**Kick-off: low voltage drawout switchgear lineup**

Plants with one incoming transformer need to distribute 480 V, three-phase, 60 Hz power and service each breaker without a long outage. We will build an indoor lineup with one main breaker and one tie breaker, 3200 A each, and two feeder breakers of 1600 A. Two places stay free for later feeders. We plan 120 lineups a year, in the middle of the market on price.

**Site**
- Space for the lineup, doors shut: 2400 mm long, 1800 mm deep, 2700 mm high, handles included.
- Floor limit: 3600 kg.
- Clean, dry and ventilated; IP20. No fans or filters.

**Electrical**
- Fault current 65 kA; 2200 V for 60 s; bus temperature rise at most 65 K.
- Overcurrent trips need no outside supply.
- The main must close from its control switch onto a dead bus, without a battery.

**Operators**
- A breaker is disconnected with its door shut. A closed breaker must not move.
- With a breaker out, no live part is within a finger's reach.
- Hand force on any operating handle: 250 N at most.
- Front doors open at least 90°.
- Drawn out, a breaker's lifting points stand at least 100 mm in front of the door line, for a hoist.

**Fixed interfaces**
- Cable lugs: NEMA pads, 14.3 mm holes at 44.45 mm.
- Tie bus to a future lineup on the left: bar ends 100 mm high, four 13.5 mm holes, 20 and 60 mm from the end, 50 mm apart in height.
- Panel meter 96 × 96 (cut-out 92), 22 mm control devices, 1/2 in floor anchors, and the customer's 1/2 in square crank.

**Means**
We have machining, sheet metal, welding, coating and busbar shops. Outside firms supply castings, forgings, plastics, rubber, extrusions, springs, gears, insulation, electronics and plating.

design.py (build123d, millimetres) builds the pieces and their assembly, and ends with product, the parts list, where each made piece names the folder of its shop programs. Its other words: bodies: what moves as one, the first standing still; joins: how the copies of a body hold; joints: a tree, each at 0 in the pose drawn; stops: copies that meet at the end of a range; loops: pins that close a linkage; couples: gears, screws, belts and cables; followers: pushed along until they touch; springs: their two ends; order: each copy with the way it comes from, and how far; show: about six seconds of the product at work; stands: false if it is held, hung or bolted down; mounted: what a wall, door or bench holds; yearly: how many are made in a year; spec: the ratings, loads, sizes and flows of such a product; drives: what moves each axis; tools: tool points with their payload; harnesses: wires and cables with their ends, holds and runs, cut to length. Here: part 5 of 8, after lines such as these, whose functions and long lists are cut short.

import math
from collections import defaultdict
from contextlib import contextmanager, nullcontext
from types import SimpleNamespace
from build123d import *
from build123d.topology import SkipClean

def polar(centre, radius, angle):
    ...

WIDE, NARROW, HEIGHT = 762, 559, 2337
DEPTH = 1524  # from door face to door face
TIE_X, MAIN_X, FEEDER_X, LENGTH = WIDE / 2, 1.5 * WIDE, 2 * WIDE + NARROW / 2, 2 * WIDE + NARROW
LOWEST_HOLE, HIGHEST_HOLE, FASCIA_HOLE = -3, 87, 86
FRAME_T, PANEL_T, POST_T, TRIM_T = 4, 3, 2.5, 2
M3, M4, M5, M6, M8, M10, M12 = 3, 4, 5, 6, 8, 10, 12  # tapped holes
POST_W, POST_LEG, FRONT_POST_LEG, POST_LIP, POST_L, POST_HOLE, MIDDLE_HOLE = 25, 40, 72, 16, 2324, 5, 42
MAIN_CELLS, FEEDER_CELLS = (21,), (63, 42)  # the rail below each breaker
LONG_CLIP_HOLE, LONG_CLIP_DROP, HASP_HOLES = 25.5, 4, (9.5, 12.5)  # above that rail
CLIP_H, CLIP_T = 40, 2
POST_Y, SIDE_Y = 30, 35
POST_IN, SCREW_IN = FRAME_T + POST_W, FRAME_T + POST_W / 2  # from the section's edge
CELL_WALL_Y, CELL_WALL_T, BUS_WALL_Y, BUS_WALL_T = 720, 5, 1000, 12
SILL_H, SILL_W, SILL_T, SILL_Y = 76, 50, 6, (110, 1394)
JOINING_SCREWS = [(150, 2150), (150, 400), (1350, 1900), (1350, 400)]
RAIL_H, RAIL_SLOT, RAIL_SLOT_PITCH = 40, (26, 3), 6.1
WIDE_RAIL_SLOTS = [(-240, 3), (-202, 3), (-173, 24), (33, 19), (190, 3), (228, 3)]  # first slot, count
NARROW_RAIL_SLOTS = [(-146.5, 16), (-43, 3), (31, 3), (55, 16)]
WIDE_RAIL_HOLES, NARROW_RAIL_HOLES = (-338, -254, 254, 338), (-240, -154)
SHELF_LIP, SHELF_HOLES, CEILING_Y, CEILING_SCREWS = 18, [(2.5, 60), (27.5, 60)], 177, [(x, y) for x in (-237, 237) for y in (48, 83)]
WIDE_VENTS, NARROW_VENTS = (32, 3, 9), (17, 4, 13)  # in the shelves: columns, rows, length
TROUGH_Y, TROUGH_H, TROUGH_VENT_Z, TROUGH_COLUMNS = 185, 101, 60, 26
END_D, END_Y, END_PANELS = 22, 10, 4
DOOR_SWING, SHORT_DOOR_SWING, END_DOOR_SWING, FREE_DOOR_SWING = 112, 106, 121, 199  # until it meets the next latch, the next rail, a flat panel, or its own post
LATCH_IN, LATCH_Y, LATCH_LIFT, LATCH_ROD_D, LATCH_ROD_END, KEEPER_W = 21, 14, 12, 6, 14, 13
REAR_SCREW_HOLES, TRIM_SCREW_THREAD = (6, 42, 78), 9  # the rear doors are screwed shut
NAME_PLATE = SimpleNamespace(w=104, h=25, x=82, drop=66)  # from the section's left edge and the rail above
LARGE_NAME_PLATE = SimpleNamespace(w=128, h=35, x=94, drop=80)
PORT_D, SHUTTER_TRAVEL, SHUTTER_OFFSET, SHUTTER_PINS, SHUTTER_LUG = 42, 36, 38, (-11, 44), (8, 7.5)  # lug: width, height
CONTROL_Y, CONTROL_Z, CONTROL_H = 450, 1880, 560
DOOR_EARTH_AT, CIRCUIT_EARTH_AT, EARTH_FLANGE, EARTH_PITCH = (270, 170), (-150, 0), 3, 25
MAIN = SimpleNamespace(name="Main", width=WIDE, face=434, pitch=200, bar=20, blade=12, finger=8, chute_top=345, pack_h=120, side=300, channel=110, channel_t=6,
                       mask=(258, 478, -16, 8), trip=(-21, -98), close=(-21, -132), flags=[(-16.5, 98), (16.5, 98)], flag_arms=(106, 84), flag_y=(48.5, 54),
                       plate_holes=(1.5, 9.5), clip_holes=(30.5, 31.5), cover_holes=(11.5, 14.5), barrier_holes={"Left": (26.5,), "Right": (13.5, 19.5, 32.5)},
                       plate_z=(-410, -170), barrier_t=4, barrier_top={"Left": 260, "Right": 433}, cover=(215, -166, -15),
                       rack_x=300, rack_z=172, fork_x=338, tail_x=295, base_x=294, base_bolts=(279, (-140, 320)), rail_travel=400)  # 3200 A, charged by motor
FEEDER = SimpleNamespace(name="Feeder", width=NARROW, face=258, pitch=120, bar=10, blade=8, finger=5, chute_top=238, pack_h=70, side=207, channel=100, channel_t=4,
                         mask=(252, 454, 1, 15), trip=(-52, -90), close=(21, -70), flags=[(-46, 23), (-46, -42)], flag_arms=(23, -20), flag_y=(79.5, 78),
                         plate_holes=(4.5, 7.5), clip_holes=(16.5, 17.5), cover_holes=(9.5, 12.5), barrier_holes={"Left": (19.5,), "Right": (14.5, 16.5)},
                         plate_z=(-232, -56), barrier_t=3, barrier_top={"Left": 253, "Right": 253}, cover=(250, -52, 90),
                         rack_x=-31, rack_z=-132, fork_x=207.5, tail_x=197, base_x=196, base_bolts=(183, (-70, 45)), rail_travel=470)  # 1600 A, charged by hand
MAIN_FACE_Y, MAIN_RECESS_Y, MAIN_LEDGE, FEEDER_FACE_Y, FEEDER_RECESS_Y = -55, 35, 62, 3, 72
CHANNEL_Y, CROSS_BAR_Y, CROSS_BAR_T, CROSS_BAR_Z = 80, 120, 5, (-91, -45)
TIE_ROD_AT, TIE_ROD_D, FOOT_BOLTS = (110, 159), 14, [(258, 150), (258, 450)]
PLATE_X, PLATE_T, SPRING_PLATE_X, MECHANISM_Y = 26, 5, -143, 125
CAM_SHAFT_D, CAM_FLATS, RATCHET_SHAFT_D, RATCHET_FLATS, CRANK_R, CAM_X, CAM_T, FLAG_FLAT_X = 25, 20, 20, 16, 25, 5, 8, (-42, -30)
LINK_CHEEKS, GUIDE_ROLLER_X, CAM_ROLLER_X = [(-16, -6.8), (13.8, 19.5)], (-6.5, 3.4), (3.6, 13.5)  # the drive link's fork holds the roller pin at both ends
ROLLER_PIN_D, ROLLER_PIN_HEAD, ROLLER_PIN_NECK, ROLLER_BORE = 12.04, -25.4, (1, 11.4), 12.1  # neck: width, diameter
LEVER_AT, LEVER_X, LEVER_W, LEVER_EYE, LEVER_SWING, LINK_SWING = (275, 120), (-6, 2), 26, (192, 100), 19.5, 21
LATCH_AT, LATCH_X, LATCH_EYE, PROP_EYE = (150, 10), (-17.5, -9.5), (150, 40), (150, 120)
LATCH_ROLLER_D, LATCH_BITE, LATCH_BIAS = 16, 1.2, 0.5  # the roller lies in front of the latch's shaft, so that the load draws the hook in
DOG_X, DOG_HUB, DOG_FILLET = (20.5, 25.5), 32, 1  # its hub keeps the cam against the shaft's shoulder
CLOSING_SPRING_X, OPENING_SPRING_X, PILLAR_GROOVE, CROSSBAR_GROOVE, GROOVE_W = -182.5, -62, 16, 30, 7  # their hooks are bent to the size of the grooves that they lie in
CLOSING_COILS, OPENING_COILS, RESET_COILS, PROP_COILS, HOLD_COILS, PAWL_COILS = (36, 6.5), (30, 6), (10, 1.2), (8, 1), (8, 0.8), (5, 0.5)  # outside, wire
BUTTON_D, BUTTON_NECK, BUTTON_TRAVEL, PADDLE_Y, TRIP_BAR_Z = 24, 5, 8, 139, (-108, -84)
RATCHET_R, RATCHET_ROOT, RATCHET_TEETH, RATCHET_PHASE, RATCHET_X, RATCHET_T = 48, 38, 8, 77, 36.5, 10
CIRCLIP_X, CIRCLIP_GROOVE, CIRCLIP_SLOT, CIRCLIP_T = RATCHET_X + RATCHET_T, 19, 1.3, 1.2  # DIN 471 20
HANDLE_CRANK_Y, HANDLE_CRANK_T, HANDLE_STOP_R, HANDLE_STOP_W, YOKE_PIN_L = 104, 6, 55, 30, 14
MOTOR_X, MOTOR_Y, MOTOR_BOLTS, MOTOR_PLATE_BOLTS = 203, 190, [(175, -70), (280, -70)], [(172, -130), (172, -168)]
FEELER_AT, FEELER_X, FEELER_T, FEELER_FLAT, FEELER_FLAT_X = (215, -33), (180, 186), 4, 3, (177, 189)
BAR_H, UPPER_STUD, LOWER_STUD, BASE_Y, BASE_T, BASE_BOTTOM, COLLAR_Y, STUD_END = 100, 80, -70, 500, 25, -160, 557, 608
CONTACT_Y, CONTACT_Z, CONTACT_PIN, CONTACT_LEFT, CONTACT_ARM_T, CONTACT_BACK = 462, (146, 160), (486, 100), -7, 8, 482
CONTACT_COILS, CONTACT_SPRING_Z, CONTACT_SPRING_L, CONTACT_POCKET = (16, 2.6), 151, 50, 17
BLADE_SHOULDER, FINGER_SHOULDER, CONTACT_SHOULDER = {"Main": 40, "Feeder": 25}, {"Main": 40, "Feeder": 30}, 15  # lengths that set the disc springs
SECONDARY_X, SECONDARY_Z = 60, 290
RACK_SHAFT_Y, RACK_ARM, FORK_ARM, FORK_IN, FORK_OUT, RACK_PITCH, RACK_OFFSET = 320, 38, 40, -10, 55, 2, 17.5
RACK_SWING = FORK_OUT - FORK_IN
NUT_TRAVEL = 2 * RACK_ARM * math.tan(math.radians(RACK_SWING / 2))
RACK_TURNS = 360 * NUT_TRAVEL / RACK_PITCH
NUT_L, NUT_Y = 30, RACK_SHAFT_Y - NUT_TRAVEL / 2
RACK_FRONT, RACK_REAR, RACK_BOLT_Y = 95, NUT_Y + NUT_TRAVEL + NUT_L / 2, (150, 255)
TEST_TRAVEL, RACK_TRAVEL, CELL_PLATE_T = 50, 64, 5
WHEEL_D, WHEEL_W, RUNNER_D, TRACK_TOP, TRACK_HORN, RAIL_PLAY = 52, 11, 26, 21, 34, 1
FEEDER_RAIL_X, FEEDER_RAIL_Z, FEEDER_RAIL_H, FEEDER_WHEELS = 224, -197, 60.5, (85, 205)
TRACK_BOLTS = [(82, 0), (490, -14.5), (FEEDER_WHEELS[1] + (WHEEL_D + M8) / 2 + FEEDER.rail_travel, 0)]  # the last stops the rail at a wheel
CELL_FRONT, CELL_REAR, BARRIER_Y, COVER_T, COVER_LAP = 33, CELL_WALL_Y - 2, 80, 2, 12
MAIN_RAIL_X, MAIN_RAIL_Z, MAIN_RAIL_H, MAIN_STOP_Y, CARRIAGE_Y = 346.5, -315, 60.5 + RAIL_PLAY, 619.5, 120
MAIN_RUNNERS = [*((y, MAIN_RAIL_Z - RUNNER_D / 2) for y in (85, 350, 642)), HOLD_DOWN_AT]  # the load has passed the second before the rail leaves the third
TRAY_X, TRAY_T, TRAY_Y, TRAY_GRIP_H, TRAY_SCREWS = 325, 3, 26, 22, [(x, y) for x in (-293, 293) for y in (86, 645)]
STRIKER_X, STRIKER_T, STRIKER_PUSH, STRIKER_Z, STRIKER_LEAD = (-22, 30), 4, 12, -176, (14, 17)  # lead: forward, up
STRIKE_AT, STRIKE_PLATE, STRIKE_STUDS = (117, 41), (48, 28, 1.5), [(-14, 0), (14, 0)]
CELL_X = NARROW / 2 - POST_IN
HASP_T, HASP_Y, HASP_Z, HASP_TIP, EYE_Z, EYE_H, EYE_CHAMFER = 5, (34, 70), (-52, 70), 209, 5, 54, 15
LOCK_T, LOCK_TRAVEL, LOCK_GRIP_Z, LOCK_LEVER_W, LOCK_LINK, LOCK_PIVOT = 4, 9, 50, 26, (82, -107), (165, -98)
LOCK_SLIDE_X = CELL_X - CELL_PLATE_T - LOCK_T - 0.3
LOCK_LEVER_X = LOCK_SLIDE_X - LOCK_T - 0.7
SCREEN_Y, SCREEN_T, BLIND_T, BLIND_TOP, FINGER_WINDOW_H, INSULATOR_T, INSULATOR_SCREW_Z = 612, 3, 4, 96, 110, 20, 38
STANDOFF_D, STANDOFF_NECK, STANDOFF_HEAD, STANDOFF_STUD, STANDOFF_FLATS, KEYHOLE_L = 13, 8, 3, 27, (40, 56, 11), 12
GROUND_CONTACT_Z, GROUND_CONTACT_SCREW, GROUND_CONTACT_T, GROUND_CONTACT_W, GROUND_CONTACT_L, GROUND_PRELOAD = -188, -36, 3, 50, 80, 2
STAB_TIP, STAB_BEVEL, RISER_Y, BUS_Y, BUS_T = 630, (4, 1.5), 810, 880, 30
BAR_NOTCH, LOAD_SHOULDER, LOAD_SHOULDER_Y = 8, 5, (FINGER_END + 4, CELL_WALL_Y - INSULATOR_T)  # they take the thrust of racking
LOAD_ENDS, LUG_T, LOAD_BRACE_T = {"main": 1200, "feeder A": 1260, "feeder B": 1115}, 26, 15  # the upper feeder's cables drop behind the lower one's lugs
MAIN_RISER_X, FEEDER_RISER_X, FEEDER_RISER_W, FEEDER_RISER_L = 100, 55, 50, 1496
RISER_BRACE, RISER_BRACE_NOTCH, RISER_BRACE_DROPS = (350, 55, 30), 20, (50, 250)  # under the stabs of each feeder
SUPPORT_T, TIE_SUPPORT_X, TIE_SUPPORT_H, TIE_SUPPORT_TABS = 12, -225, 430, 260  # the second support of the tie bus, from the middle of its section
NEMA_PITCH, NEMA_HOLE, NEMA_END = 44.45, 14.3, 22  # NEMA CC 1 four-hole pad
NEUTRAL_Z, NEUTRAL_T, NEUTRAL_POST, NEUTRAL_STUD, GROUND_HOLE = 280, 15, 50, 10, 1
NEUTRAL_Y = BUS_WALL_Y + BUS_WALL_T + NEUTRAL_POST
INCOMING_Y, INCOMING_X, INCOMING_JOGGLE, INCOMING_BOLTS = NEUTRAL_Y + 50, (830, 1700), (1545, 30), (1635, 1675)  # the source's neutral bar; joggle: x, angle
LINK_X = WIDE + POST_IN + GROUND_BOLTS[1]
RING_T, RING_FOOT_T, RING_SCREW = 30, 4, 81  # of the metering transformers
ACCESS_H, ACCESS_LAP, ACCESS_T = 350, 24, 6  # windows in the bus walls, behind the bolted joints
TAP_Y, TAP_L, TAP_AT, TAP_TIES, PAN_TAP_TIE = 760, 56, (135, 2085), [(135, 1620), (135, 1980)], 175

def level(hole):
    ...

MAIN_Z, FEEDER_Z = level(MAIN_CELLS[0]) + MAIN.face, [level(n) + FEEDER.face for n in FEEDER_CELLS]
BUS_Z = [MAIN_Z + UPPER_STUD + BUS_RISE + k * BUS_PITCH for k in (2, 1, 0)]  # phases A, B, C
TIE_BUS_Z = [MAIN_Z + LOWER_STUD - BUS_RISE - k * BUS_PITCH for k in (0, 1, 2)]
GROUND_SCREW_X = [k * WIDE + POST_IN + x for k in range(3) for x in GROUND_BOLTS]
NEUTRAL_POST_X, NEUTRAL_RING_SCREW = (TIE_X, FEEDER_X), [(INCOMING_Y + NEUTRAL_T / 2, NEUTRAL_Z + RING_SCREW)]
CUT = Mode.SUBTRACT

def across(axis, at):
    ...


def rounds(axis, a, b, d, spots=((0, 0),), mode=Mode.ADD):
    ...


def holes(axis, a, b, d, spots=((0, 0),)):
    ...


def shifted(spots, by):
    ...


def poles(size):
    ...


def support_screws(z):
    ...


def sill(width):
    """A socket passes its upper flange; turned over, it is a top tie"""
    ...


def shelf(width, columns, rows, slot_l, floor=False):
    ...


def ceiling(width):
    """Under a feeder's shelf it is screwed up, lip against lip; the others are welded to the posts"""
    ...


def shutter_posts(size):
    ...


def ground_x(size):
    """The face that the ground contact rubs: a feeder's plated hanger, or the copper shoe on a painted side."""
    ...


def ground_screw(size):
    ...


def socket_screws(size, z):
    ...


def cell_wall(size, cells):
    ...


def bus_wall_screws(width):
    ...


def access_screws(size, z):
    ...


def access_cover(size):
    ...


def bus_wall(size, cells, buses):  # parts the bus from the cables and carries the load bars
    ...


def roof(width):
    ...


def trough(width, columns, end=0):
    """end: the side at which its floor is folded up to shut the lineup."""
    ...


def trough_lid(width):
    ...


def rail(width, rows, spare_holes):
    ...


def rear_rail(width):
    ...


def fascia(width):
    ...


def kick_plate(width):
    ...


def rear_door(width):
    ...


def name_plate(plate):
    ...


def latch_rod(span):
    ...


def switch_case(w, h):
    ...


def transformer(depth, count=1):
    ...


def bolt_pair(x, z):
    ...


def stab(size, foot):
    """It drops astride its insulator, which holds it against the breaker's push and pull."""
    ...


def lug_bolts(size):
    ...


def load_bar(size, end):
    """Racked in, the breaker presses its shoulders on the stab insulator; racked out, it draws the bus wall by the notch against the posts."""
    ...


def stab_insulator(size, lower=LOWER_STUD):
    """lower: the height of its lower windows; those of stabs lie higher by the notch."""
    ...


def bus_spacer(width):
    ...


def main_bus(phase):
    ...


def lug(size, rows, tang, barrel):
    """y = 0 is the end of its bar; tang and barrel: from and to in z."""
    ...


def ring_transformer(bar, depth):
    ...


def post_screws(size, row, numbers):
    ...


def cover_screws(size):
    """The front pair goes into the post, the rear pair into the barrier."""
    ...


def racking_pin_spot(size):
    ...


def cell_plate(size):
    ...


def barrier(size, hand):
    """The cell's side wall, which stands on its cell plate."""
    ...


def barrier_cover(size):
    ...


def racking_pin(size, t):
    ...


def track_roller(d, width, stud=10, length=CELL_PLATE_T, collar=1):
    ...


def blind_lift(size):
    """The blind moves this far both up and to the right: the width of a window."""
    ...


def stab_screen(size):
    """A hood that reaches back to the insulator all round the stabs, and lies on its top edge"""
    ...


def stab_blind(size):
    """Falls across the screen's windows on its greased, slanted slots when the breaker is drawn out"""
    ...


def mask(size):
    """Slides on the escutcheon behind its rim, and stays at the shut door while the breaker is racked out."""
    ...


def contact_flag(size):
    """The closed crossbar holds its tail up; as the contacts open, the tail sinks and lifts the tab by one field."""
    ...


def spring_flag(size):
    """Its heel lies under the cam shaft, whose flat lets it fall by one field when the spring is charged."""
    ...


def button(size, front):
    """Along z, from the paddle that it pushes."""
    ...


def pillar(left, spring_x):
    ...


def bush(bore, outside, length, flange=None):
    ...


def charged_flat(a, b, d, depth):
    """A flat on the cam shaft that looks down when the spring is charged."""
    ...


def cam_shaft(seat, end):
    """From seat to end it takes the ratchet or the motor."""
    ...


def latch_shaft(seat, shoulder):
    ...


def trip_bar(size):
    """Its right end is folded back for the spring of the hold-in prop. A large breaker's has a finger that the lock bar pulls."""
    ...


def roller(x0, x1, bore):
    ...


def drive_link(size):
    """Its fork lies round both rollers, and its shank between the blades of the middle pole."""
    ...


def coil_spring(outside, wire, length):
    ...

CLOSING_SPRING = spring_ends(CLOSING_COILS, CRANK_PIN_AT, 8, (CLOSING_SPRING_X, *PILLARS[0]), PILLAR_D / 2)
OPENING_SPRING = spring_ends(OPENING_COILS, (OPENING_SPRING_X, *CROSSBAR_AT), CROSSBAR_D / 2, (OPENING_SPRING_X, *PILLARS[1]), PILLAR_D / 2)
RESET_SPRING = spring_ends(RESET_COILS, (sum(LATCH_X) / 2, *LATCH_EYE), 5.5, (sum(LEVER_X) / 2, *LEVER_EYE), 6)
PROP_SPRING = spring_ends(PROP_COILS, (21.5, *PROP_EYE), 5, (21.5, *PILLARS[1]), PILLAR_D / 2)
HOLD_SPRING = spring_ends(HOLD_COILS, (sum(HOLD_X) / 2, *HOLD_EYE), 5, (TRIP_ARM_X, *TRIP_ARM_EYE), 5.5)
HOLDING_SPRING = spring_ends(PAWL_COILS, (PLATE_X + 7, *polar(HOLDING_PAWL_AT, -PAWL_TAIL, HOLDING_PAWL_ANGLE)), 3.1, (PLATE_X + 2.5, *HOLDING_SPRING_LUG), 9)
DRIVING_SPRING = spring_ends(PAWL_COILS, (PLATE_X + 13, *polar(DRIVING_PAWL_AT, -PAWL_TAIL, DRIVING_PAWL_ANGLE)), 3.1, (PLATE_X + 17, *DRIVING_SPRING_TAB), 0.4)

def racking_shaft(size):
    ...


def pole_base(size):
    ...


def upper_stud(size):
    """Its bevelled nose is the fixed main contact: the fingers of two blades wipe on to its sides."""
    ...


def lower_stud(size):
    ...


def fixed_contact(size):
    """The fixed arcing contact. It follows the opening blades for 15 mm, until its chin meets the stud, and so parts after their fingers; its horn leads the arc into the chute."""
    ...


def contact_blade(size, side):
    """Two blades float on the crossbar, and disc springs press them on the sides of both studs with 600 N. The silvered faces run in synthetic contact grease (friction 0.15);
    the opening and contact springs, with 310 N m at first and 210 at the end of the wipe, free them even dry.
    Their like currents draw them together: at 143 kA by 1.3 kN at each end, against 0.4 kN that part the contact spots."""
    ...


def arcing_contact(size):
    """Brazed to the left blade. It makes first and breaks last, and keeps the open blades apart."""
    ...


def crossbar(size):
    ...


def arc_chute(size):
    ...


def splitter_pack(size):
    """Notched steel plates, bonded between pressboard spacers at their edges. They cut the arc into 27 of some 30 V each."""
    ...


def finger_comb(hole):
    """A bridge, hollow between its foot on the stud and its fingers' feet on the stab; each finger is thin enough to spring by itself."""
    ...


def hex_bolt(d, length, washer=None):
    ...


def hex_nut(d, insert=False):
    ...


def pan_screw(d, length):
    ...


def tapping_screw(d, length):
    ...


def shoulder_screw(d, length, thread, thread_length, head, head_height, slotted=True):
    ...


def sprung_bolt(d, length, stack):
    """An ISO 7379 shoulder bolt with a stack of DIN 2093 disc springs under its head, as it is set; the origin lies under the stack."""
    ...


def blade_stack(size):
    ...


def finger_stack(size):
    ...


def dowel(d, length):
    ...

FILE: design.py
def make_narrow_sill():
    return sill(NARROW)


def make_wide_shelf():
    return shelf(WIDE, *WIDE_VENTS)


def make_narrow_shelf():
    return shelf(NARROW, *NARROW_VENTS)


def make_wide_floor():
    return shelf(WIDE, *WIDE_VENTS, floor=True)


def make_narrow_floor():
    return shelf(NARROW, *NARROW_VENTS, floor=True)


def make_wide_ceiling():
    return ceiling(WIDE)


def make_narrow_ceiling():
    return ceiling(NARROW)


def make_wide_roof():
    return roof(WIDE)


def make_narrow_roof():
    return roof(NARROW)


def make_wide_trough():
    return trough(WIDE, TROUGH_COLUMNS)


def make_narrow_trough():
    return trough(NARROW, 0, 1)


def make_end_trough():
    return trough(WIDE, TROUGH_COLUMNS, -1)


def make_wide_trough_lid():
    return trough_lid(WIDE)


def make_narrow_trough_lid():
    return trough_lid(NARROW)


def make_wide_rail():
    return rail(WIDE, WIDE_RAIL_SLOTS, WIDE_RAIL_HOLES)


def make_narrow_rail():
    return rail(NARROW, NARROW_RAIL_SLOTS, NARROW_RAIL_HOLES)


def make_wide_fascia():
    return fascia(WIDE)


def make_narrow_fascia():
    return fascia(NARROW)


def make_wide_kick_plate():
    return kick_plate(WIDE)


def make_narrow_kick_plate():
    return kick_plate(NARROW)


def make_wide_rear_door():
    return rear_door(WIDE)


def make_narrow_rear_door():
    return rear_door(NARROW)


def make_wide_rear_rail():
    return rear_rail(WIDE)


def make_narrow_rear_rail():
    return rear_rail(NARROW)


def make_main_cell_wall():
    return cell_wall(MAIN, [MAIN_Z])


def make_feeder_cell_wall():
    return cell_wall(FEEDER, FEEDER_Z)


def make_main_bus_wall():
    return bus_wall(MAIN, [MAIN_Z], [BUS_Z[1]])


def make_feeder_bus_wall():
    return bus_wall(FEEDER, FEEDER_Z, [BUS_Z[1]])


def make_tie_bus_wall():
    return bus_wall(MAIN, [], [BUS_Z[1], TIE_BUS_Z[1]])


def make_main_access_cover():
    return access_cover(MAIN)


def make_feeder_access_cover():
    return access_cover(FEEDER)


def make_name_plate():
    return name_plate(NAME_PLATE)


def make_large_name_plate():
    return name_plate(LARGE_NAME_PLATE)


def make_short_latch_rod():
    return latch_rod(21)


def make_middle_latch_rod():
    return latch_rod(28)


def make_long_latch_rod():
    return latch_rod(35)


def make_main_stab():
    return stab(MAIN, MAIN_RISER_X + BAR_H / 2 - 12)  # its seam lies on the riser's face


def make_feeder_stab():
    return stab(FEEDER, FEEDER_RISER_X + FEEDER_RISER_W / 2)


def make_main_load_bar():
    return load_bar(MAIN, LOAD_ENDS["main"])


def make_feeder_load_bar():
    return load_bar(FEEDER, LOAD_ENDS["feeder B"])


def make_long_load_bar():
    return load_bar(FEEDER, LOAD_ENDS["feeder A"])


def make_main_stab_insulator():
    return stab_insulator(MAIN)


def make_tie_stab_insulator():
    return stab_insulator(MAIN, LOWER_STUD + BAR_NOTCH)


def make_feeder_stab_insulator():
    return stab_insulator(FEEDER)


def make_main_spacer():
    return bus_spacer(BAR_H)


def make_feeder_spacer():
    return bus_spacer(FEEDER_RISER_W)


def make_main_bus_a():
    return main_bus(0)


def make_main_bus_b():
    return main_bus(1)


def make_main_bus_c():
    return main_bus(2)


def make_feeder_cell_plate():
    return cell_plate(FEEDER)


def make_feeder_racking_pin():
    return racking_pin(FEEDER, CELL_PLATE_T)


def make_main_cell_plate():
    return cell_plate(MAIN)


def make_main_racking_pin():
    return racking_pin(MAIN, MAIN.barrier_t)


def make_left_main_barrier():
    return barrier(MAIN, "Left")


def make_right_main_barrier():
    return barrier(MAIN, "Right")


def make_main_barrier_cover():
    return barrier_cover(MAIN)


def make_left_feeder_barrier():
    return barrier(FEEDER, "Left")


def make_right_feeder_barrier():
    return barrier(FEEDER, "Right")


def make_feeder_barrier_cover():
    return barrier_cover(FEEDER)


def make_main_stab_screen():
    return stab_screen(MAIN)


def make_feeder_stab_screen():
    return stab_screen(FEEDER)


def make_main_stab_blind():
    return stab_blind(MAIN)


def make_feeder_stab_blind():
    return stab_blind(FEEDER)


def make_main_mask():
    return mask(MAIN)


def make_feeder_mask():
    return mask(FEEDER)


def make_main_contact_flag():
    return contact_flag(MAIN)


def make_feeder_contact_flag():
    return contact_flag(FEEDER)


def make_main_spring_flag():
    return spring_flag(MAIN)


def make_feeder_spring_flag():
    return spring_flag(FEEDER)


def make_main_button():
    return button(MAIN, MAIN_FACE_Y - 5)


def make_feeder_button():
    return button(FEEDER, 62)


def make_feeder_trip_button():
    collar = PADDLE_Y - CHANNEL_Y + BUTTON_TRAVEL
    with BuildPart() as knob:
        add(make_feeder_button())
        holes("z", collar - 0.4, collar + 1.6, 2 * BUTTON_D)
        rounds("z", collar - 0.4, collar + 1.6, BUTTON_NECK)
    return knob.part


def make_cam_roller():
    return roller(*CAM_ROLLER_X, ROLLER_BORE)


def make_guide_roller():
    return roller(*GUIDE_ROLLER_X, ROLLER_BORE)


def make_main_drive_link():
    return drive_link(MAIN)


def make_feeder_drive_link():
    return drive_link(FEEDER)


def make_spring_pillar():
    return pillar(-200, CLOSING_SPRING_X)


def make_short_pillar():
    return pillar(SPRING_PLATE_X - PLATE_T, OPENING_SPRING_X)


def make_main_cam_shaft():
    with BuildPart() as shaft:
        add(cam_shaft(MOTOR_X, MOTOR_X + 22))
        charged_flat(*FEELER_FLAT_X, RATCHET_SHAFT_D, FEELER_FLAT)
    return shaft.part


def make_feeder_cam_shaft():
    with BuildPart() as shaft:
        add(cam_shaft(RATCHET_X, CIRCLIP_X + 4))
        with BuildSketch(across("x", CIRCLIP_X)):
            Circle(RATCHET_SHAFT_D / 2)
            Circle(CIRCLIP_GROOVE / 2, mode=CUT)
        extrude(amount=CIRCLIP_SLOT, mode=CUT)
    return shaft.part


def make_lever_shaft():
    return latch_shaft(LEVER_X, PLATE_X - 0.2)


def make_trip_shaft():
    return latch_shaft(LATCH_X, DOG_X[0] - 0.2)


def make_main_trip_bar():
    return trip_bar(MAIN)


def make_feeder_trip_bar():
    return trip_bar(FEEDER)


def make_closing_spring():
    return coil_spring(*CLOSING_COILS, math.dist(*CLOSING_SPRING))


def make_opening_spring():
    return coil_spring(*OPENING_COILS, math.dist(*OPENING_SPRING))


def make_reset_spring():
    return coil_spring(*RESET_COILS, math.dist(*RESET_SPRING))


def make_prop_spring():
    return coil_spring(*PROP_COILS, math.dist(*PROP_SPRING))


def make_hold_in_spring():
    return coil_spring(*HOLD_COILS, math.dist(*HOLD_SPRING))


def make_holding_pawl_spring():
    return coil_spring(*PAWL_COILS, math.dist(*HOLDING_SPRING))


def make_driving_pawl_spring():
    return coil_spring(*PAWL_COILS, math.dist(*DRIVING_SPRING))


def make_contact_spring():
    return coil_spring(*CONTACT_COILS, CONTACT_SPRING_L)


def make_main_racking_shaft():
    return racking_shaft(MAIN)


def make_feeder_racking_shaft():
    return racking_shaft(FEEDER)


def make_main_pole_base():
    return pole_base(MAIN)


def make_feeder_pole_base():
    return pole_base(FEEDER)


def make_main_upper_stud():
    return upper_stud(MAIN)


def make_feeder_upper_stud():
    return upper_stud(FEEDER)


def make_main_lower_stud():
    return lower_stud(MAIN)


def make_feeder_lower_stud():
    return lower_stud(FEEDER)


def make_main_fixed_contact():
    return fixed_contact(MAIN)


def make_feeder_fixed_contact():
    return fixed_contact(FEEDER)


def make_main_contact_blade():
    return contact_blade(MAIN, 1)


def make_main_tapped_blade():
    return contact_blade(MAIN, -1)


def make_feeder_contact_blade():
    return contact_blade(FEEDER, 1)


def make_feeder_tapped_blade():
    return contact_blade(FEEDER, -1)


def make_main_arcing_contact():
    return arcing_contact(MAIN)


def make_feeder_arcing_contact():
    return arcing_contact(FEEDER)


def make_main_crossbar():
    return crossbar(MAIN)


def make_feeder_crossbar():
    return crossbar(FEEDER)


def make_main_arc_chute():
    return arc_chute(MAIN)


def make_feeder_arc_chute():
    return arc_chute(FEEDER)


def make_main_splitter_pack():
    return splitter_pack(MAIN)


def make_feeder_splitter_pack():
    return splitter_pack(FEEDER)


def make_finger_comb():
    return finger_comb(10.2)


def make_tapped_finger_comb():
    return finger_comb(8)


def make_control_switch():
    return switch_case(62, 68)


def make_selector_switch():
    return switch_case(72, 76)


def make_lockout_switch():
    return switch_case(68, 70)


def make_voltage_transformer():
    return transformer(110, 2)


def make_control_transformer():
    return transformer(170)


def make_main_lug():
    return lug(MAIN, 2, (-48, 48), (-48, 48))


def make_feeder_lug():
    return lug(FEEDER, 1, (2, 42), (-18, 42))


def make_main_sensor():
    return ring_transformer(MAIN.bar, COLLAR_Y - BASE_Y - BASE_T)


def make_feeder_sensor():
    return ring_transformer(FEEDER.bar, COLLAR_Y - BASE_Y - BASE_T)


def make_wheel():
    return track_roller(WHEEL_D, WHEEL_W)


def make_latch_roller():
    return track_roller(LATCH_ROLLER_D, 11, M6, 8, 0.6)


def make_runner():
    return track_roller(RUNNER_D, 20)


def make_chute_screw():
    return tapping_screw(6.3, 45)


def make_face_screw():
    return tapping_screw(4.2, 13)


def make_trim_screw():
    return shoulder_screw(8, POST_Y, 6, TRIM_SCREW_THREAD, 14, 3.5)


def make_end_screw():
    return shoulder_screw(8, END_D, 6, TRIM_SCREW_THREAD, 14, 3.5)


def make_bolt_m6x12():
    return hex_bolt(6, 12)


def make_bolt_m6x16():
    return hex_bolt(6, 16, (14, 1.6))


def make_bolt_m6x35():
    return hex_bolt(6, 35)


def make_bolt_m8x12():
    return hex_bolt(8, 12)


def make_bolt_m8x16():
    return hex_bolt(8, 16)


def make_bolt_m8x20():
    return hex_bolt(8, 20)


def make_bolt_m8x25():
    return hex_bolt(8, 25)


def make_bolt_m8x35():
    return hex_bolt(8, 35, (20, 2))


def make_earth_bolt():
    return hex_bolt(8, 12, (18, 2))


def make_bolt_m10x12():
    return hex_bolt(10, 12)


def make_bolt_m10x25():
    return hex_bolt(10, 25, (26, 2.5))


def make_screw_m3x6():
    return pan_screw(3, 6)


def make_screw_m4x12():
    return pan_screw(4, 12)


def make_screw_m5x50():
    return pan_screw(5, 50)


def make_screw_m6x12():
    return pan_screw(6, 12)


def make_screw_m6x45():
    return pan_screw(6, 45)


def make_bus_bolt_m12x25():
    return hex_bolt(12, 25, (29, 3))


def make_bus_bolt_m12x35():
    return hex_bolt(12, 35, (29, 3))


def make_bus_bolt_m12x45():
    return hex_bolt(12, 45, (29, 3))


def make_bus_bolt_m12x60():
    return hex_bolt(12, 60, (29, 3))


def make_lock_nut_m10():
    return hex_nut(10, insert=True)


def make_guide_screw():
    return shoulder_screw(8, 5, 6, 9, 13, 3.1)


def make_link_screw():
    return shoulder_screw(8, 10, 6, 9, 13, 3.1)


def make_lever_screw():
    return shoulder_screw(8, 10, 6, CELL_PLATE_T, 13, 3.1)


def make_flag_screw():
    return shoulder_screw(7, 2.5, 5, 7, 11, 2.7)


def make_feeder_finger_screw():
    return sprung_bolt(10, FINGER_SHOULDER["Feeder"], finger_stack(FEEDER))


def make_main_finger_screw():
    return sprung_bolt(10, FINGER_SHOULDER["Main"], finger_stack(MAIN))


def make_handle_pin():
    return dowel(6, 50)


def make_yoke_pin():
    return dowel(8, YOKE_PIN_L)


def make_feeder_blade_bolt():
    return sprung_bolt(12, BLADE_SHOULDER["Feeder"], blade_stack(FEEDER))


def make_main_blade_bolt():
    return sprung_bolt(12, BLADE_SHOULDER["Main"], blade_stack(MAIN))


def make_contact_bolt():
    return sprung_bolt(12, CONTACT_SHOULDER, CONTACT_SHOULDER - CONTACT_ARM_T)


def make_tie_rod():
    with BuildPart() as rod:
        rounds("z", 0, 2 * MAIN.side + 4, TIE_ROD_D)
    return rod.part


def make_crank_bush():
    return bush(25, 32, 20, (39, 3.5))


def make_ratchet_bush():
    return bush(20, 25, 10)


def make_handle_bush():
    return bush(16, 22, 16, (28, 3))


# ---------------------------------------------------------------- layout: each copy is placed in the order in which it is fitted
LEFT, RIGHT, FRONT, REAR, BELOW, ABOVE = (-1, 0, 0), (1, 0, 0), (0, -1, 0), (0, 1, 0), (0, 0, -1), (0, 0, 1)
POINTING = {LEFT: (0, -90, 0), RIGHT: (0, 90, 0), FRONT: (90, 0, 0), REAR: (-90, 0, 0), BELOW: (180, 0, 0), ABOVE: (0, 0, 0)}
SIDES = ((-1, "Left", LEFT, RIGHT), (1, "Right", RIGHT, LEFT))  # sign of x, hand, outward, inward
ORIGIN, UPSIDE_DOWN, ABOUT_FACE = (0, 0, 0), (0, 180, 0), (0, 0, 180)
CELLS = {"tie": (MAIN, TIE_X, MAIN_Z), "main": (MAIN, MAIN_X, MAIN_Z), "feeder A": (FEEDER, FEEDER_X, FEEDER_Z[0]), "feeder B": (FEEDER, FEEDER_X, FEEDER_Z[1])}
places, bodies, order = defaultdict(list), defaultdict(list, frame=[]), []
joins, joints, stops, loops, couples, followers, springs, drives, tools, anchored, harnesses = ([] for _ in range(11))
hinge_posts, lintels, troughs, standoffs, cell_walls = {}, {}, {}, {}, {}
benches = [order]


def step(copies, way, travel=None):
    """way: the side that they come from, or a list of straight moves from their place outward."""
    move = {"path": way} if isinstance(way, list) else {"from": way, "travel": travel or 900}
    benches[-1].append({"put": copies, **(move if benches[-1] else {})})


@contextmanager
def group(name, way, travel=None):
    benches.append([])
    yield
    steps = benches.pop()
    benches[-1].append({"group": name, "steps": steps})
    step(["@" + name], way, travel)


class Site:
    """A datum in the lineup, and the body that the copies placed from it belong to."""

    def __init__(self, datum, body="frame"):
        self.datum, self.body = datum, body

    def at(self, point, turn=ORIGIN):
        return Site(self.datum * Location(point, turn), self.body)

    def point(self, point):
        return [round(v, 3) for v in (self.datum * Location(point)).position]

    def way(self, way):
        if isinstance(way, tuple):
            return tuple(round(v - o, 3) for v, o in zip(self.point(way), self.point(ORIGIN)))
        return [self.way(move) for move in way]

    def put(self, piece, point=ORIGIN, way=None, travel=None, turn=ORIGIN, **joined):
        """Without a way, the copy goes in with the one before."""
        places[piece].append(self.datum * Location(point, turn))
        copy = f"{piece}-{len(places[piece])}"
        bodies[self.body].append(copy)
        for how, others in joined.items():
            joins.extend([copy, other, how] for other in ([others] if isinstance(others, str) else others))
        step([copy], self.way(way), travel) if way else benches[-1][-1]["put"].append(copy)
        return copy

    def drive(self, piece, out, face, spots, travel=None, **joined):
        """Screws or pins whose z points out of the face at that coordinate."""
        k = [abs(v) for v in out].index(1)
        return [self.put(piece, (*spot[:k], face, *spot[k:]), None if n else out, travel or 60, POINTING[out], **joined) for n, spot in enumerate(spots)]

    def joint(self, name, kind, point, axis, span=None, **more):
        joints.append({"name": name, "type": kind, "on": self.body, "moves": name, "at": self.point(point), "axis": self.way(axis), **({"range": span} if span else {}), **more})
        return Site(self.datum, name)

    def spring(self, piece, ends, other, way, travel=None, pin=None):
        """pin: the middle of a crank pin that turns in its far hook."""
        start, end = ends
        copy = self.put(piece, start, way, travel, tuple(Plane(start, z_dir=end - start).location.orientation))
        springs.append({"copy": copy, "from": [self.body, self.point(start)], "to": [other.body, other.point(pin or end)]})

    def held_by(self, *pair):
        next(joint for joint in joints if joint["name"] == self.body)["holds_by"] = pair

    def stop(self, value, *between):
        stops.append({"joint": self.body, "at": value, "between": between})


def fit_frame(name, x, size, rails):
    """A section's welded frame, built up from its left side sheet."""
    site, width, half = Site(Location((x, 0, 0))), size.width, size.width / 2 - FRAME_T
    kind = "Wide" if width == WIDE else "Narrow"
    ceilings = [level(rails[rails.index(n) + 1]) - RAIL_H / 2 for n in (MAIN_CELLS if size is MAIN else FEEDER_CELLS)]
    with group(name + " section", RIGHT):
        left = site.put("Left side sheet", (-width / 2, 0, 0), ABOVE)
        front = site.put("Front post", (-half, POST_Y, level(MIDDLE_HOLE)), RIGHT, turn=UPSIDE_DOWN, weld=left)
        posts = [site.put("Post", (-half, y, level(MIDDLE_HOLE)), RIGHT, turn=ABOUT_FACE, weld=left) for y in (BUS_WALL_Y, DEPTH - POST_Y)]
        site.put("Ground pad", (POST_W - half, BUS_WALL_Y, level(GROUND_HOLE)), RIGHT, weld=posts[0])
        ties = [site.put(kind + " sill", (0, y, 0), RIGHT, weld=left) for y in SILL_Y]
        anchored.extend(ties)
        ties += [site.put(kind + " sill", (0, y, HEIGHT - FRAME_T), RIGHT, turn=UPSIDE_DOWN, weld=left) for y in SILL_Y]
        wall = cell_walls[name] = site.put(size.name + " cell wall", (0, CELL_WALL_Y, 0), RIGHT, weld=left)
        if size is MAIN:
            ties.append(site.put("Control pan", (0, CONTROL_Y, CONTROL_Z), RIGHT, weld=left))
            for piece, (u, z) in [("Earth stud", DOOR_EARTH_AT)] + [("Twin earth stud", CIRCUIT_EARTH_AT)] * (name == "main"):
                site.drive(piece, FRONT, CONTROL_Y, [(u, CONTROL_Z + z)], weld=ties[-1])  # capped in the coating
        pans = [site.put(kind + (" shelf" if n else " floor"), (0, 0, level(n) + RAIL_H / 2), RIGHT, weld=[front, wall]) for n in rails[:-1]]
        pans.append(site.put(kind + " ceiling", (0, 0, ceilings[0]), RIGHT, weld=front))
        with group(name + " right side", RIGHT):
            right = site.put("Right side sheet", (half, 0, 0), RIGHT, weld=[wall, *ties])
            hinge_posts[name] = site.put("Front post", (half, POST_Y, level(MIDDLE_HOLE)), LEFT, weld=[right, *pans])
            posts += [site.put("Post", (half, y, level(MIDDLE_HOLE)), LEFT, turn=(180, 0, 0), weld=right) for y in (BUS_WALL_Y, DEPTH - POST_Y)]
        for hole in (LOWEST_HOLE, HIGHEST_HOLE):
            lintels[name + " rear"] = site.put(kind + " rear rail", (0, DEPTH, level(hole)), REAR, turn=ABOUT_FACE, weld=posts[1::2])
        top = site.put(kind + " roof", (0, 0, HEIGHT - FRAME_T), ABOVE, weld=[left, right])
        troughs[name] = site.put("End trough" if name == "tie" else kind + " trough", (0, TROUGH_Y, HEIGHT), ABOVE, weld=top)
    for z in ceilings[1:]:
        site.put("Narrow ceiling", (0, 0, z), FRONT)
        site.drive("Screw M6x45", BELOW, z, CEILING_SCREWS)
    if x > TIE_X:
        site.drive("Bolt M6x12", RIGHT, -half, JOINING_SCREWS, 40)


def fit_riser(name, size, x, stab_heights, bus_z):
    """A phase's riser with its brazed spacer and stabs, which go through their insulators from the rear."""
    site, offset = Site(Location((x, 0, 0))), MAIN_RISER_X if size is MAIN else FEEDER_RISER_X
    with group(name + " riser", [(0, 0, BAR_NOTCH), (0, 900, 0)]):
        riser = site.put(size.name + " riser", (offset, RISER_Y, min(stab_heights)), REAR, turn=UPSIDE_DOWN if bus_z in TIE_BUS_Z else ORIGIN)
        site.put(size.name + " spacer", (offset, BUS_Y, bus_z), REAR, solder=riser)
        for z in stab_heights:
            site.put(size.name + " stab", (0, RISER_Y, z), FRONT, solder=riser)
    return bolt_pair(x + offset, bus_z)

def fit_bus():
    site, bolts, cabled = Site(Location()), [], [(name, *CELLS[name]) for name in LOAD_ENDS]
    for name, (size, x, z) in CELLS.items():
        insulator = site.put(("Tie" if name == "tie" else size.name) + " stab insulator", (x, CELL_WALL_Y, z), FRONT)
        standoffs[name] = [*site.at((x, 0, z)).drive("Shutter post", FRONT, CELL_WALL_Y - INSULATOR_T, shutter_posts(size)), insulator]
    for k, phase in enumerate("ABC"):
        bolts += fit_riser("tie " + phase, MAIN, TIE_X + poles(MAIN)[k], [MAIN_Z + UPPER_STUD], BUS_Z[k])
        bolts += fit_riser("tie load " + phase, MAIN, TIE_X + poles(MAIN)[k], [MAIN_Z + LOWER_STUD], TIE_BUS_Z[k])
        bolts += fit_riser("main " + phase, MAIN, MAIN_X + poles(MAIN)[k], [MAIN_Z + UPPER_STUD], BUS_Z[k])
        bolts += fit_riser("feeder " + phase, FEEDER, FEEDER_X + poles(FEEDER)[k], [z + UPPER_STUD for z in FEEDER_Z], BUS_Z[k])
    for z, drop in zip(FEEDER_Z, RISER_BRACE_DROPS):
        brace = site.at((FEEDER_X + FEEDER_RISER_X, RISER_Y + BUS_T, z + UPPER_STUD - drop))
        brace.put("Riser brace", way=REAR)
        brace.drive("Bus bolt M12x60", REAR, RISER_BRACE[1] - RISER_BRACE_NOTCH, [(0, 0)])
    for face, z in ((WIDE + FRAME_T, BUS_Z[1]), (WIDE + FRAME_T, TIE_BUS_Z[1]), (2 * WIDE + FRAME_T, BUS_Z[1])):
        site.put("Bus support", (face, 0, z), [(40, 0, 0), (0, 900, 0)])
        site.drive("Bolt M6x16", RIGHT, face + SUPPORT_T, support_screws(z), 40)
    site.put("Tie bus support", (TIE_X + TIE_SUPPORT_X, 0, TIE_BUS_Z[1]), REAR)
    for phase, z, tie_z in zip("ABC", BUS_Z, TIE_BUS_Z):
        site.put("Main bus " + phase, (0, BUS_Y, z), LEFT, LENGTH)
        site.put("Tie bus", (0, BUS_Y, tie_z), LEFT)
    site.drive("Bus bolt M12x60", REAR, BUS_Y + BUS_T, bolts)
    for name, size, x, z in cabled:
        for pole in poles(size):
            site.put(("Long" if name == "feeder A" else size.name) + " load bar", (x + pole, 0, z + LOWER_STUD), FRONT, DEPTH)
            if size is MAIN:
                site.drive("Fused tap", RIGHT, x + pole + size.bar / 2, [(TAP_Y, z + LOWER_STUD)], 20)
    back, ground = BUS_WALL_Y + BUS_WALL_T, level(GROUND_HOLE)
    for piece, size, x, buses in (("Tie", MAIN, TIE_X, (BUS_Z, TIE_BUS_Z)), ("Main", MAIN, MAIN_X, (BUS_Z,)), ("Feeder", FEEDER, FEEDER_X, (BUS_Z,))):
        section = site.at((x, 0, 0))
        section.put(piece + " bus wall", (0, BUS_WALL_Y, 0), REAR if piece == "Tie" else [(0, 0, -BAR_NOTCH), (0, 300, 0)], 300)  # it passes the rear posts aslant, and is squared up inside
        section.drive("Bolt M6x16", REAR, back, bus_wall_screws(size.width), 60)
        for _, z, _ in buses:
            section.put(size.name + " access cover", (0, back, z), REAR)
            section.drive("Bolt M6x16", REAR, back + ACCESS_T, access_screws(size, z))
    for name, size, x, z in cabled:
        terminals = site.at((x, LOAD_ENDS[name], z + LOWER_STUD))
        if size is FEEDER:
            terminals.put("Load brace", (0, -NEMA_END - NEMA_PITCH / 2, 0), REAR)
        for pole in poles(size)[::-1]:
            terminals.put(size.name + " lug", (pole + size.bar / 2, 0, 0), REAR)
            terminals.drive(f"Bus bolt M12x{size.bar + 25}", LEFT, pole - size.bar / 2, lug_bolts(size), 55)
    site.put("Ground bus", (0, BUS_WALL_Y, ground), LEFT)
    site.drive("Bus bolt M12x25", REAR, BUS_WALL_Y + 6, [(x, ground) for x in GROUND_SCREW_X if x != LINK_X])
    for x in NEUTRAL_POST_X:
        site.put("Neutral insulator", (x, back, NEUTRAL_Z), REAR)
    rings = [(site.at((MAIN_X + pole, CELL_WALL_Y - INSULATOR_T - RING_T, MAIN_Z + UPPER_STUD)), FRONT) for pole in poles(MAIN)]
    rings.append((site.at((2 * WIDE - FRAME_T - RING_T, INCOMING_Y + NEUTRAL_T / 2, NEUTRAL_Z), (0, 0, -90)), [(0, -60, 0), (-900, 0, 0)]))  # on the incoming neutral, after its link
    for ring, way in rings:
        ring.put("Metering transformer", way=way)
        ring.drive("Bolt M6x16", FRONT, RING_T - RING_FOOT_T, [(0, RING_SCREW)])
    site.put("Neutral bus", (0, NEUTRAL_Y, NEUTRAL_Z), LEFT, LENGTH)
    site.put("Incoming neutral", (0, 0, NEUTRAL_Z), RIGHT, LENGTH)
    site.drive("Bus bolt M12x35", REAR, NEUTRAL_Y + 2 * NEUTRAL_T, [(x, NEUTRAL_Z) for x in INCOMING_BOLTS])
    site.drive("Bolt M10x25", REAR, NEUTRAL_Y + NEUTRAL_T, [(x, NEUTRAL_Z) for x in NEUTRAL_POST_X])
    site.put("Neutral link", (LINK_X, BUS_WALL_Y, ground), REAR)
    site.drive("Bus bolt M12x25", REAR, BUS_WALL_Y + 12, [(LINK_X, ground)])
    site.drive("Bus bolt M12x25", REAR, INCOMING_Y + NEUTRAL_T + 6, [(LINK_X, NEUTRAL_Z - 15)])


def fit_shutter(site, name, piece, panel, out, **more):
    """site: on the panel, x along the shutter's travel and z out of the panel, or into it if out is -1."""
    slide = site.joint(name, "slide", ORIGIN, RIGHT, [0, SHUTTER_TRAVEL], holds_by="hand", **more)
    way = ABOVE if out > 0 else BELOW
    plate = slide.put(piece, (0, 0, 0.1 if out > 0 else -1.6), way)
    pins = site.drive("Shutter pin", way, 0, [(x, SHUTTER_OFFSET) for x in SHUTTER_PINS], press=panel)
    slide.stop(0, plate, pins[1])
    slide.stop(SHUTTER_TRAVEL, plate, pins[0])


def fit_stab_shutter(name, size, cell):
    """Screen and blind go over the posts' heads by their keyholes; gives the blind."""
    travel, (run, rise), posts = math.sqrt(2) * blind_lift(size), polar((0, 0), 1, 45), standoffs[name]
    slide = cell.joint(name + " blind", "slide", (0, SCREEN_Y, 0), (-run, 0, -rise), [0, travel])
    cell.put(size.name + " stab screen", (0, SCREEN_Y, 0), [(0, 0, KEYHOLE_L), (0, -900, 0)], rests=posts)
    blind = slide.put(size.name + " stab blind", (0, SCREEN_Y - 0.5, 0), [(run * KEYHOLE_L, 0, rise * KEYHOLE_L), (0, -30, 0), (-30, 0, 0), (0, -900, 0)])
    slide.stop(travel, blind, posts[0])
    return blind


def fit_rails(name, size, rails, breaker):
    """The rails go on the breaker's wheels or pins; gives the stop that ends their travel, and what carries the striker."""
    if size is MAIN:
        with group(name + " tray", BELOW):
            tray = rails.put("Tray", (0, 0, MAIN_RAIL_Z + 4), BELOW)
            post = rails.put("Discharge striker", way=ABOVE, weld=tray)
            rails.put("Strike plate", (*STRIKE_AT, MAIN_RAIL_Z + 4 + TRAY_GRIP_H), ABOVE, press=tray)
        for side, hand, out, _ in SIDES:
            rails.put(hand + " main rail", (side * MAIN_RAIL_X, 0, MAIN_RAIL_Z), out)
        for x, y in TRAY_SCREWS:
            rails.put("Bolt M6x12", (x, y, MAIN_RAIL_Z + 4 + TRAY_T), [(0, 0, 20), (0, 300, 0)] if y > MAIN_STOP_Y else ABOVE, 60)
        breaker.stop(0, last("Wheel"), tray)
        breaker.stop(RACK_TRAVEL, last("Right carriage"), tray)
        return last("Right main rail"), post
    front, middle, rear = ([spot] for spot in shifted(TRACK_BOLTS, (0, FEEDER_RAIL_Z)))
    for side, hand, out, inward in SIDES:
        with group(f"{name} {hand.lower()} rail", out):
            rails.put(hand + " feeder rail", (side * FEEDER_RAIL_X, 0, FEEDER_RAIL_Z), ABOVE)
            track = rails.put("Track", (side * (FEEDER_RAIL_X - 2), 0, FEEDER_RAIL_Z), inward)
            rails.drive("Bolt M6x12", inward, side * (FEEDER_RAIL_X - 4), front)
    breaker.stop(0, last("Hanger pin"), track)
    breaker.stop(RACK_TRAVEL, last("Hanger pin"), track)
    tie = rails.put("Rail tie", way=BELOW)
    for side, _, _, inward in SIDES:
        rails.drive("Bolt M6x12", inward, side * (FEEDER_RAIL_X - 4 - STRIKER_T), middle, 120)
        rails.drive("Bolt M8x25", inward, side * (FEEDER_RAIL_X - 4 - STRIKER_T), rear)
    return last("Bolt M8x25"), tie


def fit_cell(name, size, x, z):
    """Breaker, rails and the cell's two sides are put together, and go into the cell as one."""
    cell, inner = Site(Location((x, 0, z))), size.width / 2 - POST_IN
    middle, face, wall_face = (0, 300, MAIN_RAIL_Z if size is MAIN else FEEDER_RAIL_Z), inner - CELL_PLATE_T, inner - size.barrier_t
    rails = cell.joint(name + " rails", "slide", middle, FRONT, [0, size.rail_travel], after={name + " door": SHORT_DOOR_SWING, name + " latch": LATCH_LIFT, name + " screw": RACK_TURNS})
    breaker = rails.joint(name + " breaker", "slide", middle, FRONT, [0, RACK_TRAVEL])
    if size is MAIN:
        cell.put("Secondary socket", (SECONDARY_X, CELL_WALL_Y, SECONDARY_Z), FRONT)
        cell.drive("Bolt M6x12", FRONT, CELL_WALL_Y - 4, socket_screws(size, 0), 150)
        wire_pan(name, x)
    cell.put("Ground contact", (ground_x(size), CELL_WALL_Y, GROUND_CONTACT_Z), FRONT)
    cell.drive("Earth bolt", FRONT, CELL_WALL_Y - GROUND_CONTACT_T, ground_screw(size))
    blind = fit_stab_shutter(name, size, cell)
    with group(name + " drawout unit", FRONT):
        fit_breaker(name, size, breaker)
        end, ramp = fit_rails(name, size, rails, breaker)
        for side, hand, out, inward in SIDES:
            with group(f"{name} {hand.lower()} side", out):
                plate = cell.put(size.name + " cell plate", (min(side * face, side * inner), 0, 0), ABOVE)
                wall = cell.put(f"{hand} {size.name.lower()} barrier", (min(side * wall_face, side * inner), 0, 0), ABOVE)
                pin = cell.drive(size.name + " racking pin", inward, side * inner, [racking_pin_spot(size)], weld=wall if size is MAIN else plate)[0]
                rollers = cell.drive(*(("Runner", inward, side * face, MAIN_RUNNERS) if size is MAIN else ("Wheel", inward, side * face, [(y, FEEDER_RAIL_Z) for y in FEEDER_WHEELS])))
                if size is FEEDER and hand == "Right":
                    lock = fit_locking_lever(name, cell)
    rails.stop(0, last(f"Right {size.name.lower()} rail"), cell_walls[name.split()[0]])
    rails.stop(size.rail_travel, end, rollers[-1])
    for latch, pieces, large in (("trip", [size.name + " trip bar", size.name + " trip button", size.name + " position cam", "Trip plunger"], ["Shunt plunger", "Lock bar"]),
                                 ("close", ["Close latch", size.name + " close button"], ["Closing plunger"])):
        followers.append({"joint": f"{name} {latch} latch", "between": [*map(last, pieces + large * (size is MAIN)), ramp], "toward": -1})
    followers.append({"joint": breaker.body, "between": [last("Racking fork"), pin], "pushed": True})
    followers.append({"joint": name + " blind", "between": [blind, last("Right main side" if size is MAIN else "Hanger")], "toward": 1})
    tools.append({"on": last("Racking screw"), "at": cell.point((size.rack_x + math.copysign(RACK_OFFSET, size.rack_x), RACK_FRONT - 14, size.rack_z)), "payload_kg": 2})  # the racking crank
    for side, hand, _, inward in SIDES:
        cell.drive("Bolt M6x12", inward, side * face, post_screws(size, 0, size.plate_holes), 20)
        cell.drive("Bolt M6x12", inward, side * wall_face, post_screws(size, 1, size.barrier_holes[hand]), 20)
    cell.put(size.name + " barrier cover", (-wall_face, 0, 0), FRONT)
    cell.drive("Bolt M6x12", RIGHT, COVER_T - wall_face, cover_screws(size), 15)
    if size is MAIN:
        fit_clip(cell, size, "Long door clip", [spot for row in (0, 1) for spot in post_screws(size, row, [LONG_CLIP_HOLE])])
    else:
        fit_hasp(cell, lock)
    fit_clip(cell, size, "Door clip", post_screws(size, 0, size.clip_holes))


def fit_locking_lever(name, cell):
    """On the right cell plate; gives the body of the padlock slide."""
    slide = cell.joint(name + " padlock slide", "slide", (LOCK_SLIDE_X, *LOCK_LINK), BELOW, [0, LOCK_TRAVEL], holds_by="hand", after={name + " screw": RACK_TURNS})
    lever = cell.joint(name + " locking lever", "hinge", (LOCK_LEVER_X, *LOCK_PIVOT), RIGHT, [0, 7])
    slide.put("Padlock slide", way=LEFT)
    lever.put("Locking lever", way=LEFT)
    cell.drive("Lever screw", LEFT, CELL_X - CELL_PLATE_T - 10, [LOCK_PIVOT])
    slide.drive("Guide screw", LEFT, LOCK_SLIDE_X - 5, [LOCK_LINK])
    loops.append({"between": [lever.body, slide.body], "type": "slot", "at": cell.point((LOCK_LEVER_X + LOCK_T / 2, *LOCK_LINK)), "axis": RIGHT, "along": REAR})
    return slide


def fit_hasp(cell, slide):
    """It comes down behind the slide, which its lower screw guides."""
    lower, upper = post_screws(FEEDER, 0, HASP_HOLES)
    cell.put("Padlock hasp", way=[(0, 0, 80), (0, -900, 0)])
    cell.drive("Bolt M6x12", LEFT, CELL_X - HASP_T, [upper], 20)
    guide = cell.drive("Guide screw", LEFT, CELL_X - HASP_T - 5, [lower], 20)[0]
    slide.stop(0, last("Padlock slide"), guide)
    slide.stop(LOCK_TRAVEL, last("Padlock slide"), guide)


def fit_clip(cell, size, piece, screws):
    """On the side of the hinge post, level with the middle of its two screws."""
    inner = size.width / 2 - POST_IN
    cell.put(piece, (inner, POST_Y, (screws[0][1] + screws[1][1]) / 2), FRONT)
    cell.drive("Bolt M6x12", LEFT, inner - CLIP_T, screws, 20)


def fit_racking_screw(name, size, breaker):
    gear = breaker.at((size.rack_x, 0, size.rack_z), ORIGIN if size is MAIN else UPSIDE_DOWN)
    screw = gear.joint(name + " screw", "hinge", (RACK_OFFSET, RACK_FRONT, 0), FRONT, [0, RACK_TURNS])
    nut = gear.joint(name + " nut", "slide", (RACK_OFFSET, NUT_Y, 0), REAR, [0, NUT_TRAVEL])
    block = nut.put("Racking nut", (0, NUT_Y, 0), RIGHT, 60)
    spindle = screw.put("Racking screw", (RACK_OFFSET, 0, 0), FRONT)
    screw.drive("Lock nut M10", REAR, RACK_REAR + 4.2, [(RACK_OFFSET, 0)], 30)
    couples.append({"follows": nut.body, "drive": screw.body, "ratio": RACK_PITCH / 360, "between": [block, spindle]})
    nut.stop(0, block, spindle)
    nut.stop(NUT_TRAVEL, block, last("Main racking bracket" if size is MAIN else "Racking bracket"))
    loops.append({"between": [name + " crank", nut.body], "type": "slot", "at": nut.point((34, NUT_Y, 0)), "axis": RIGHT, "along": (0, *polar((0, 0), 1, 90 + RACK_SWING / 2))})


def last(piece, back=0):
    return f"{piece}-{len(places[piece]) - back}"
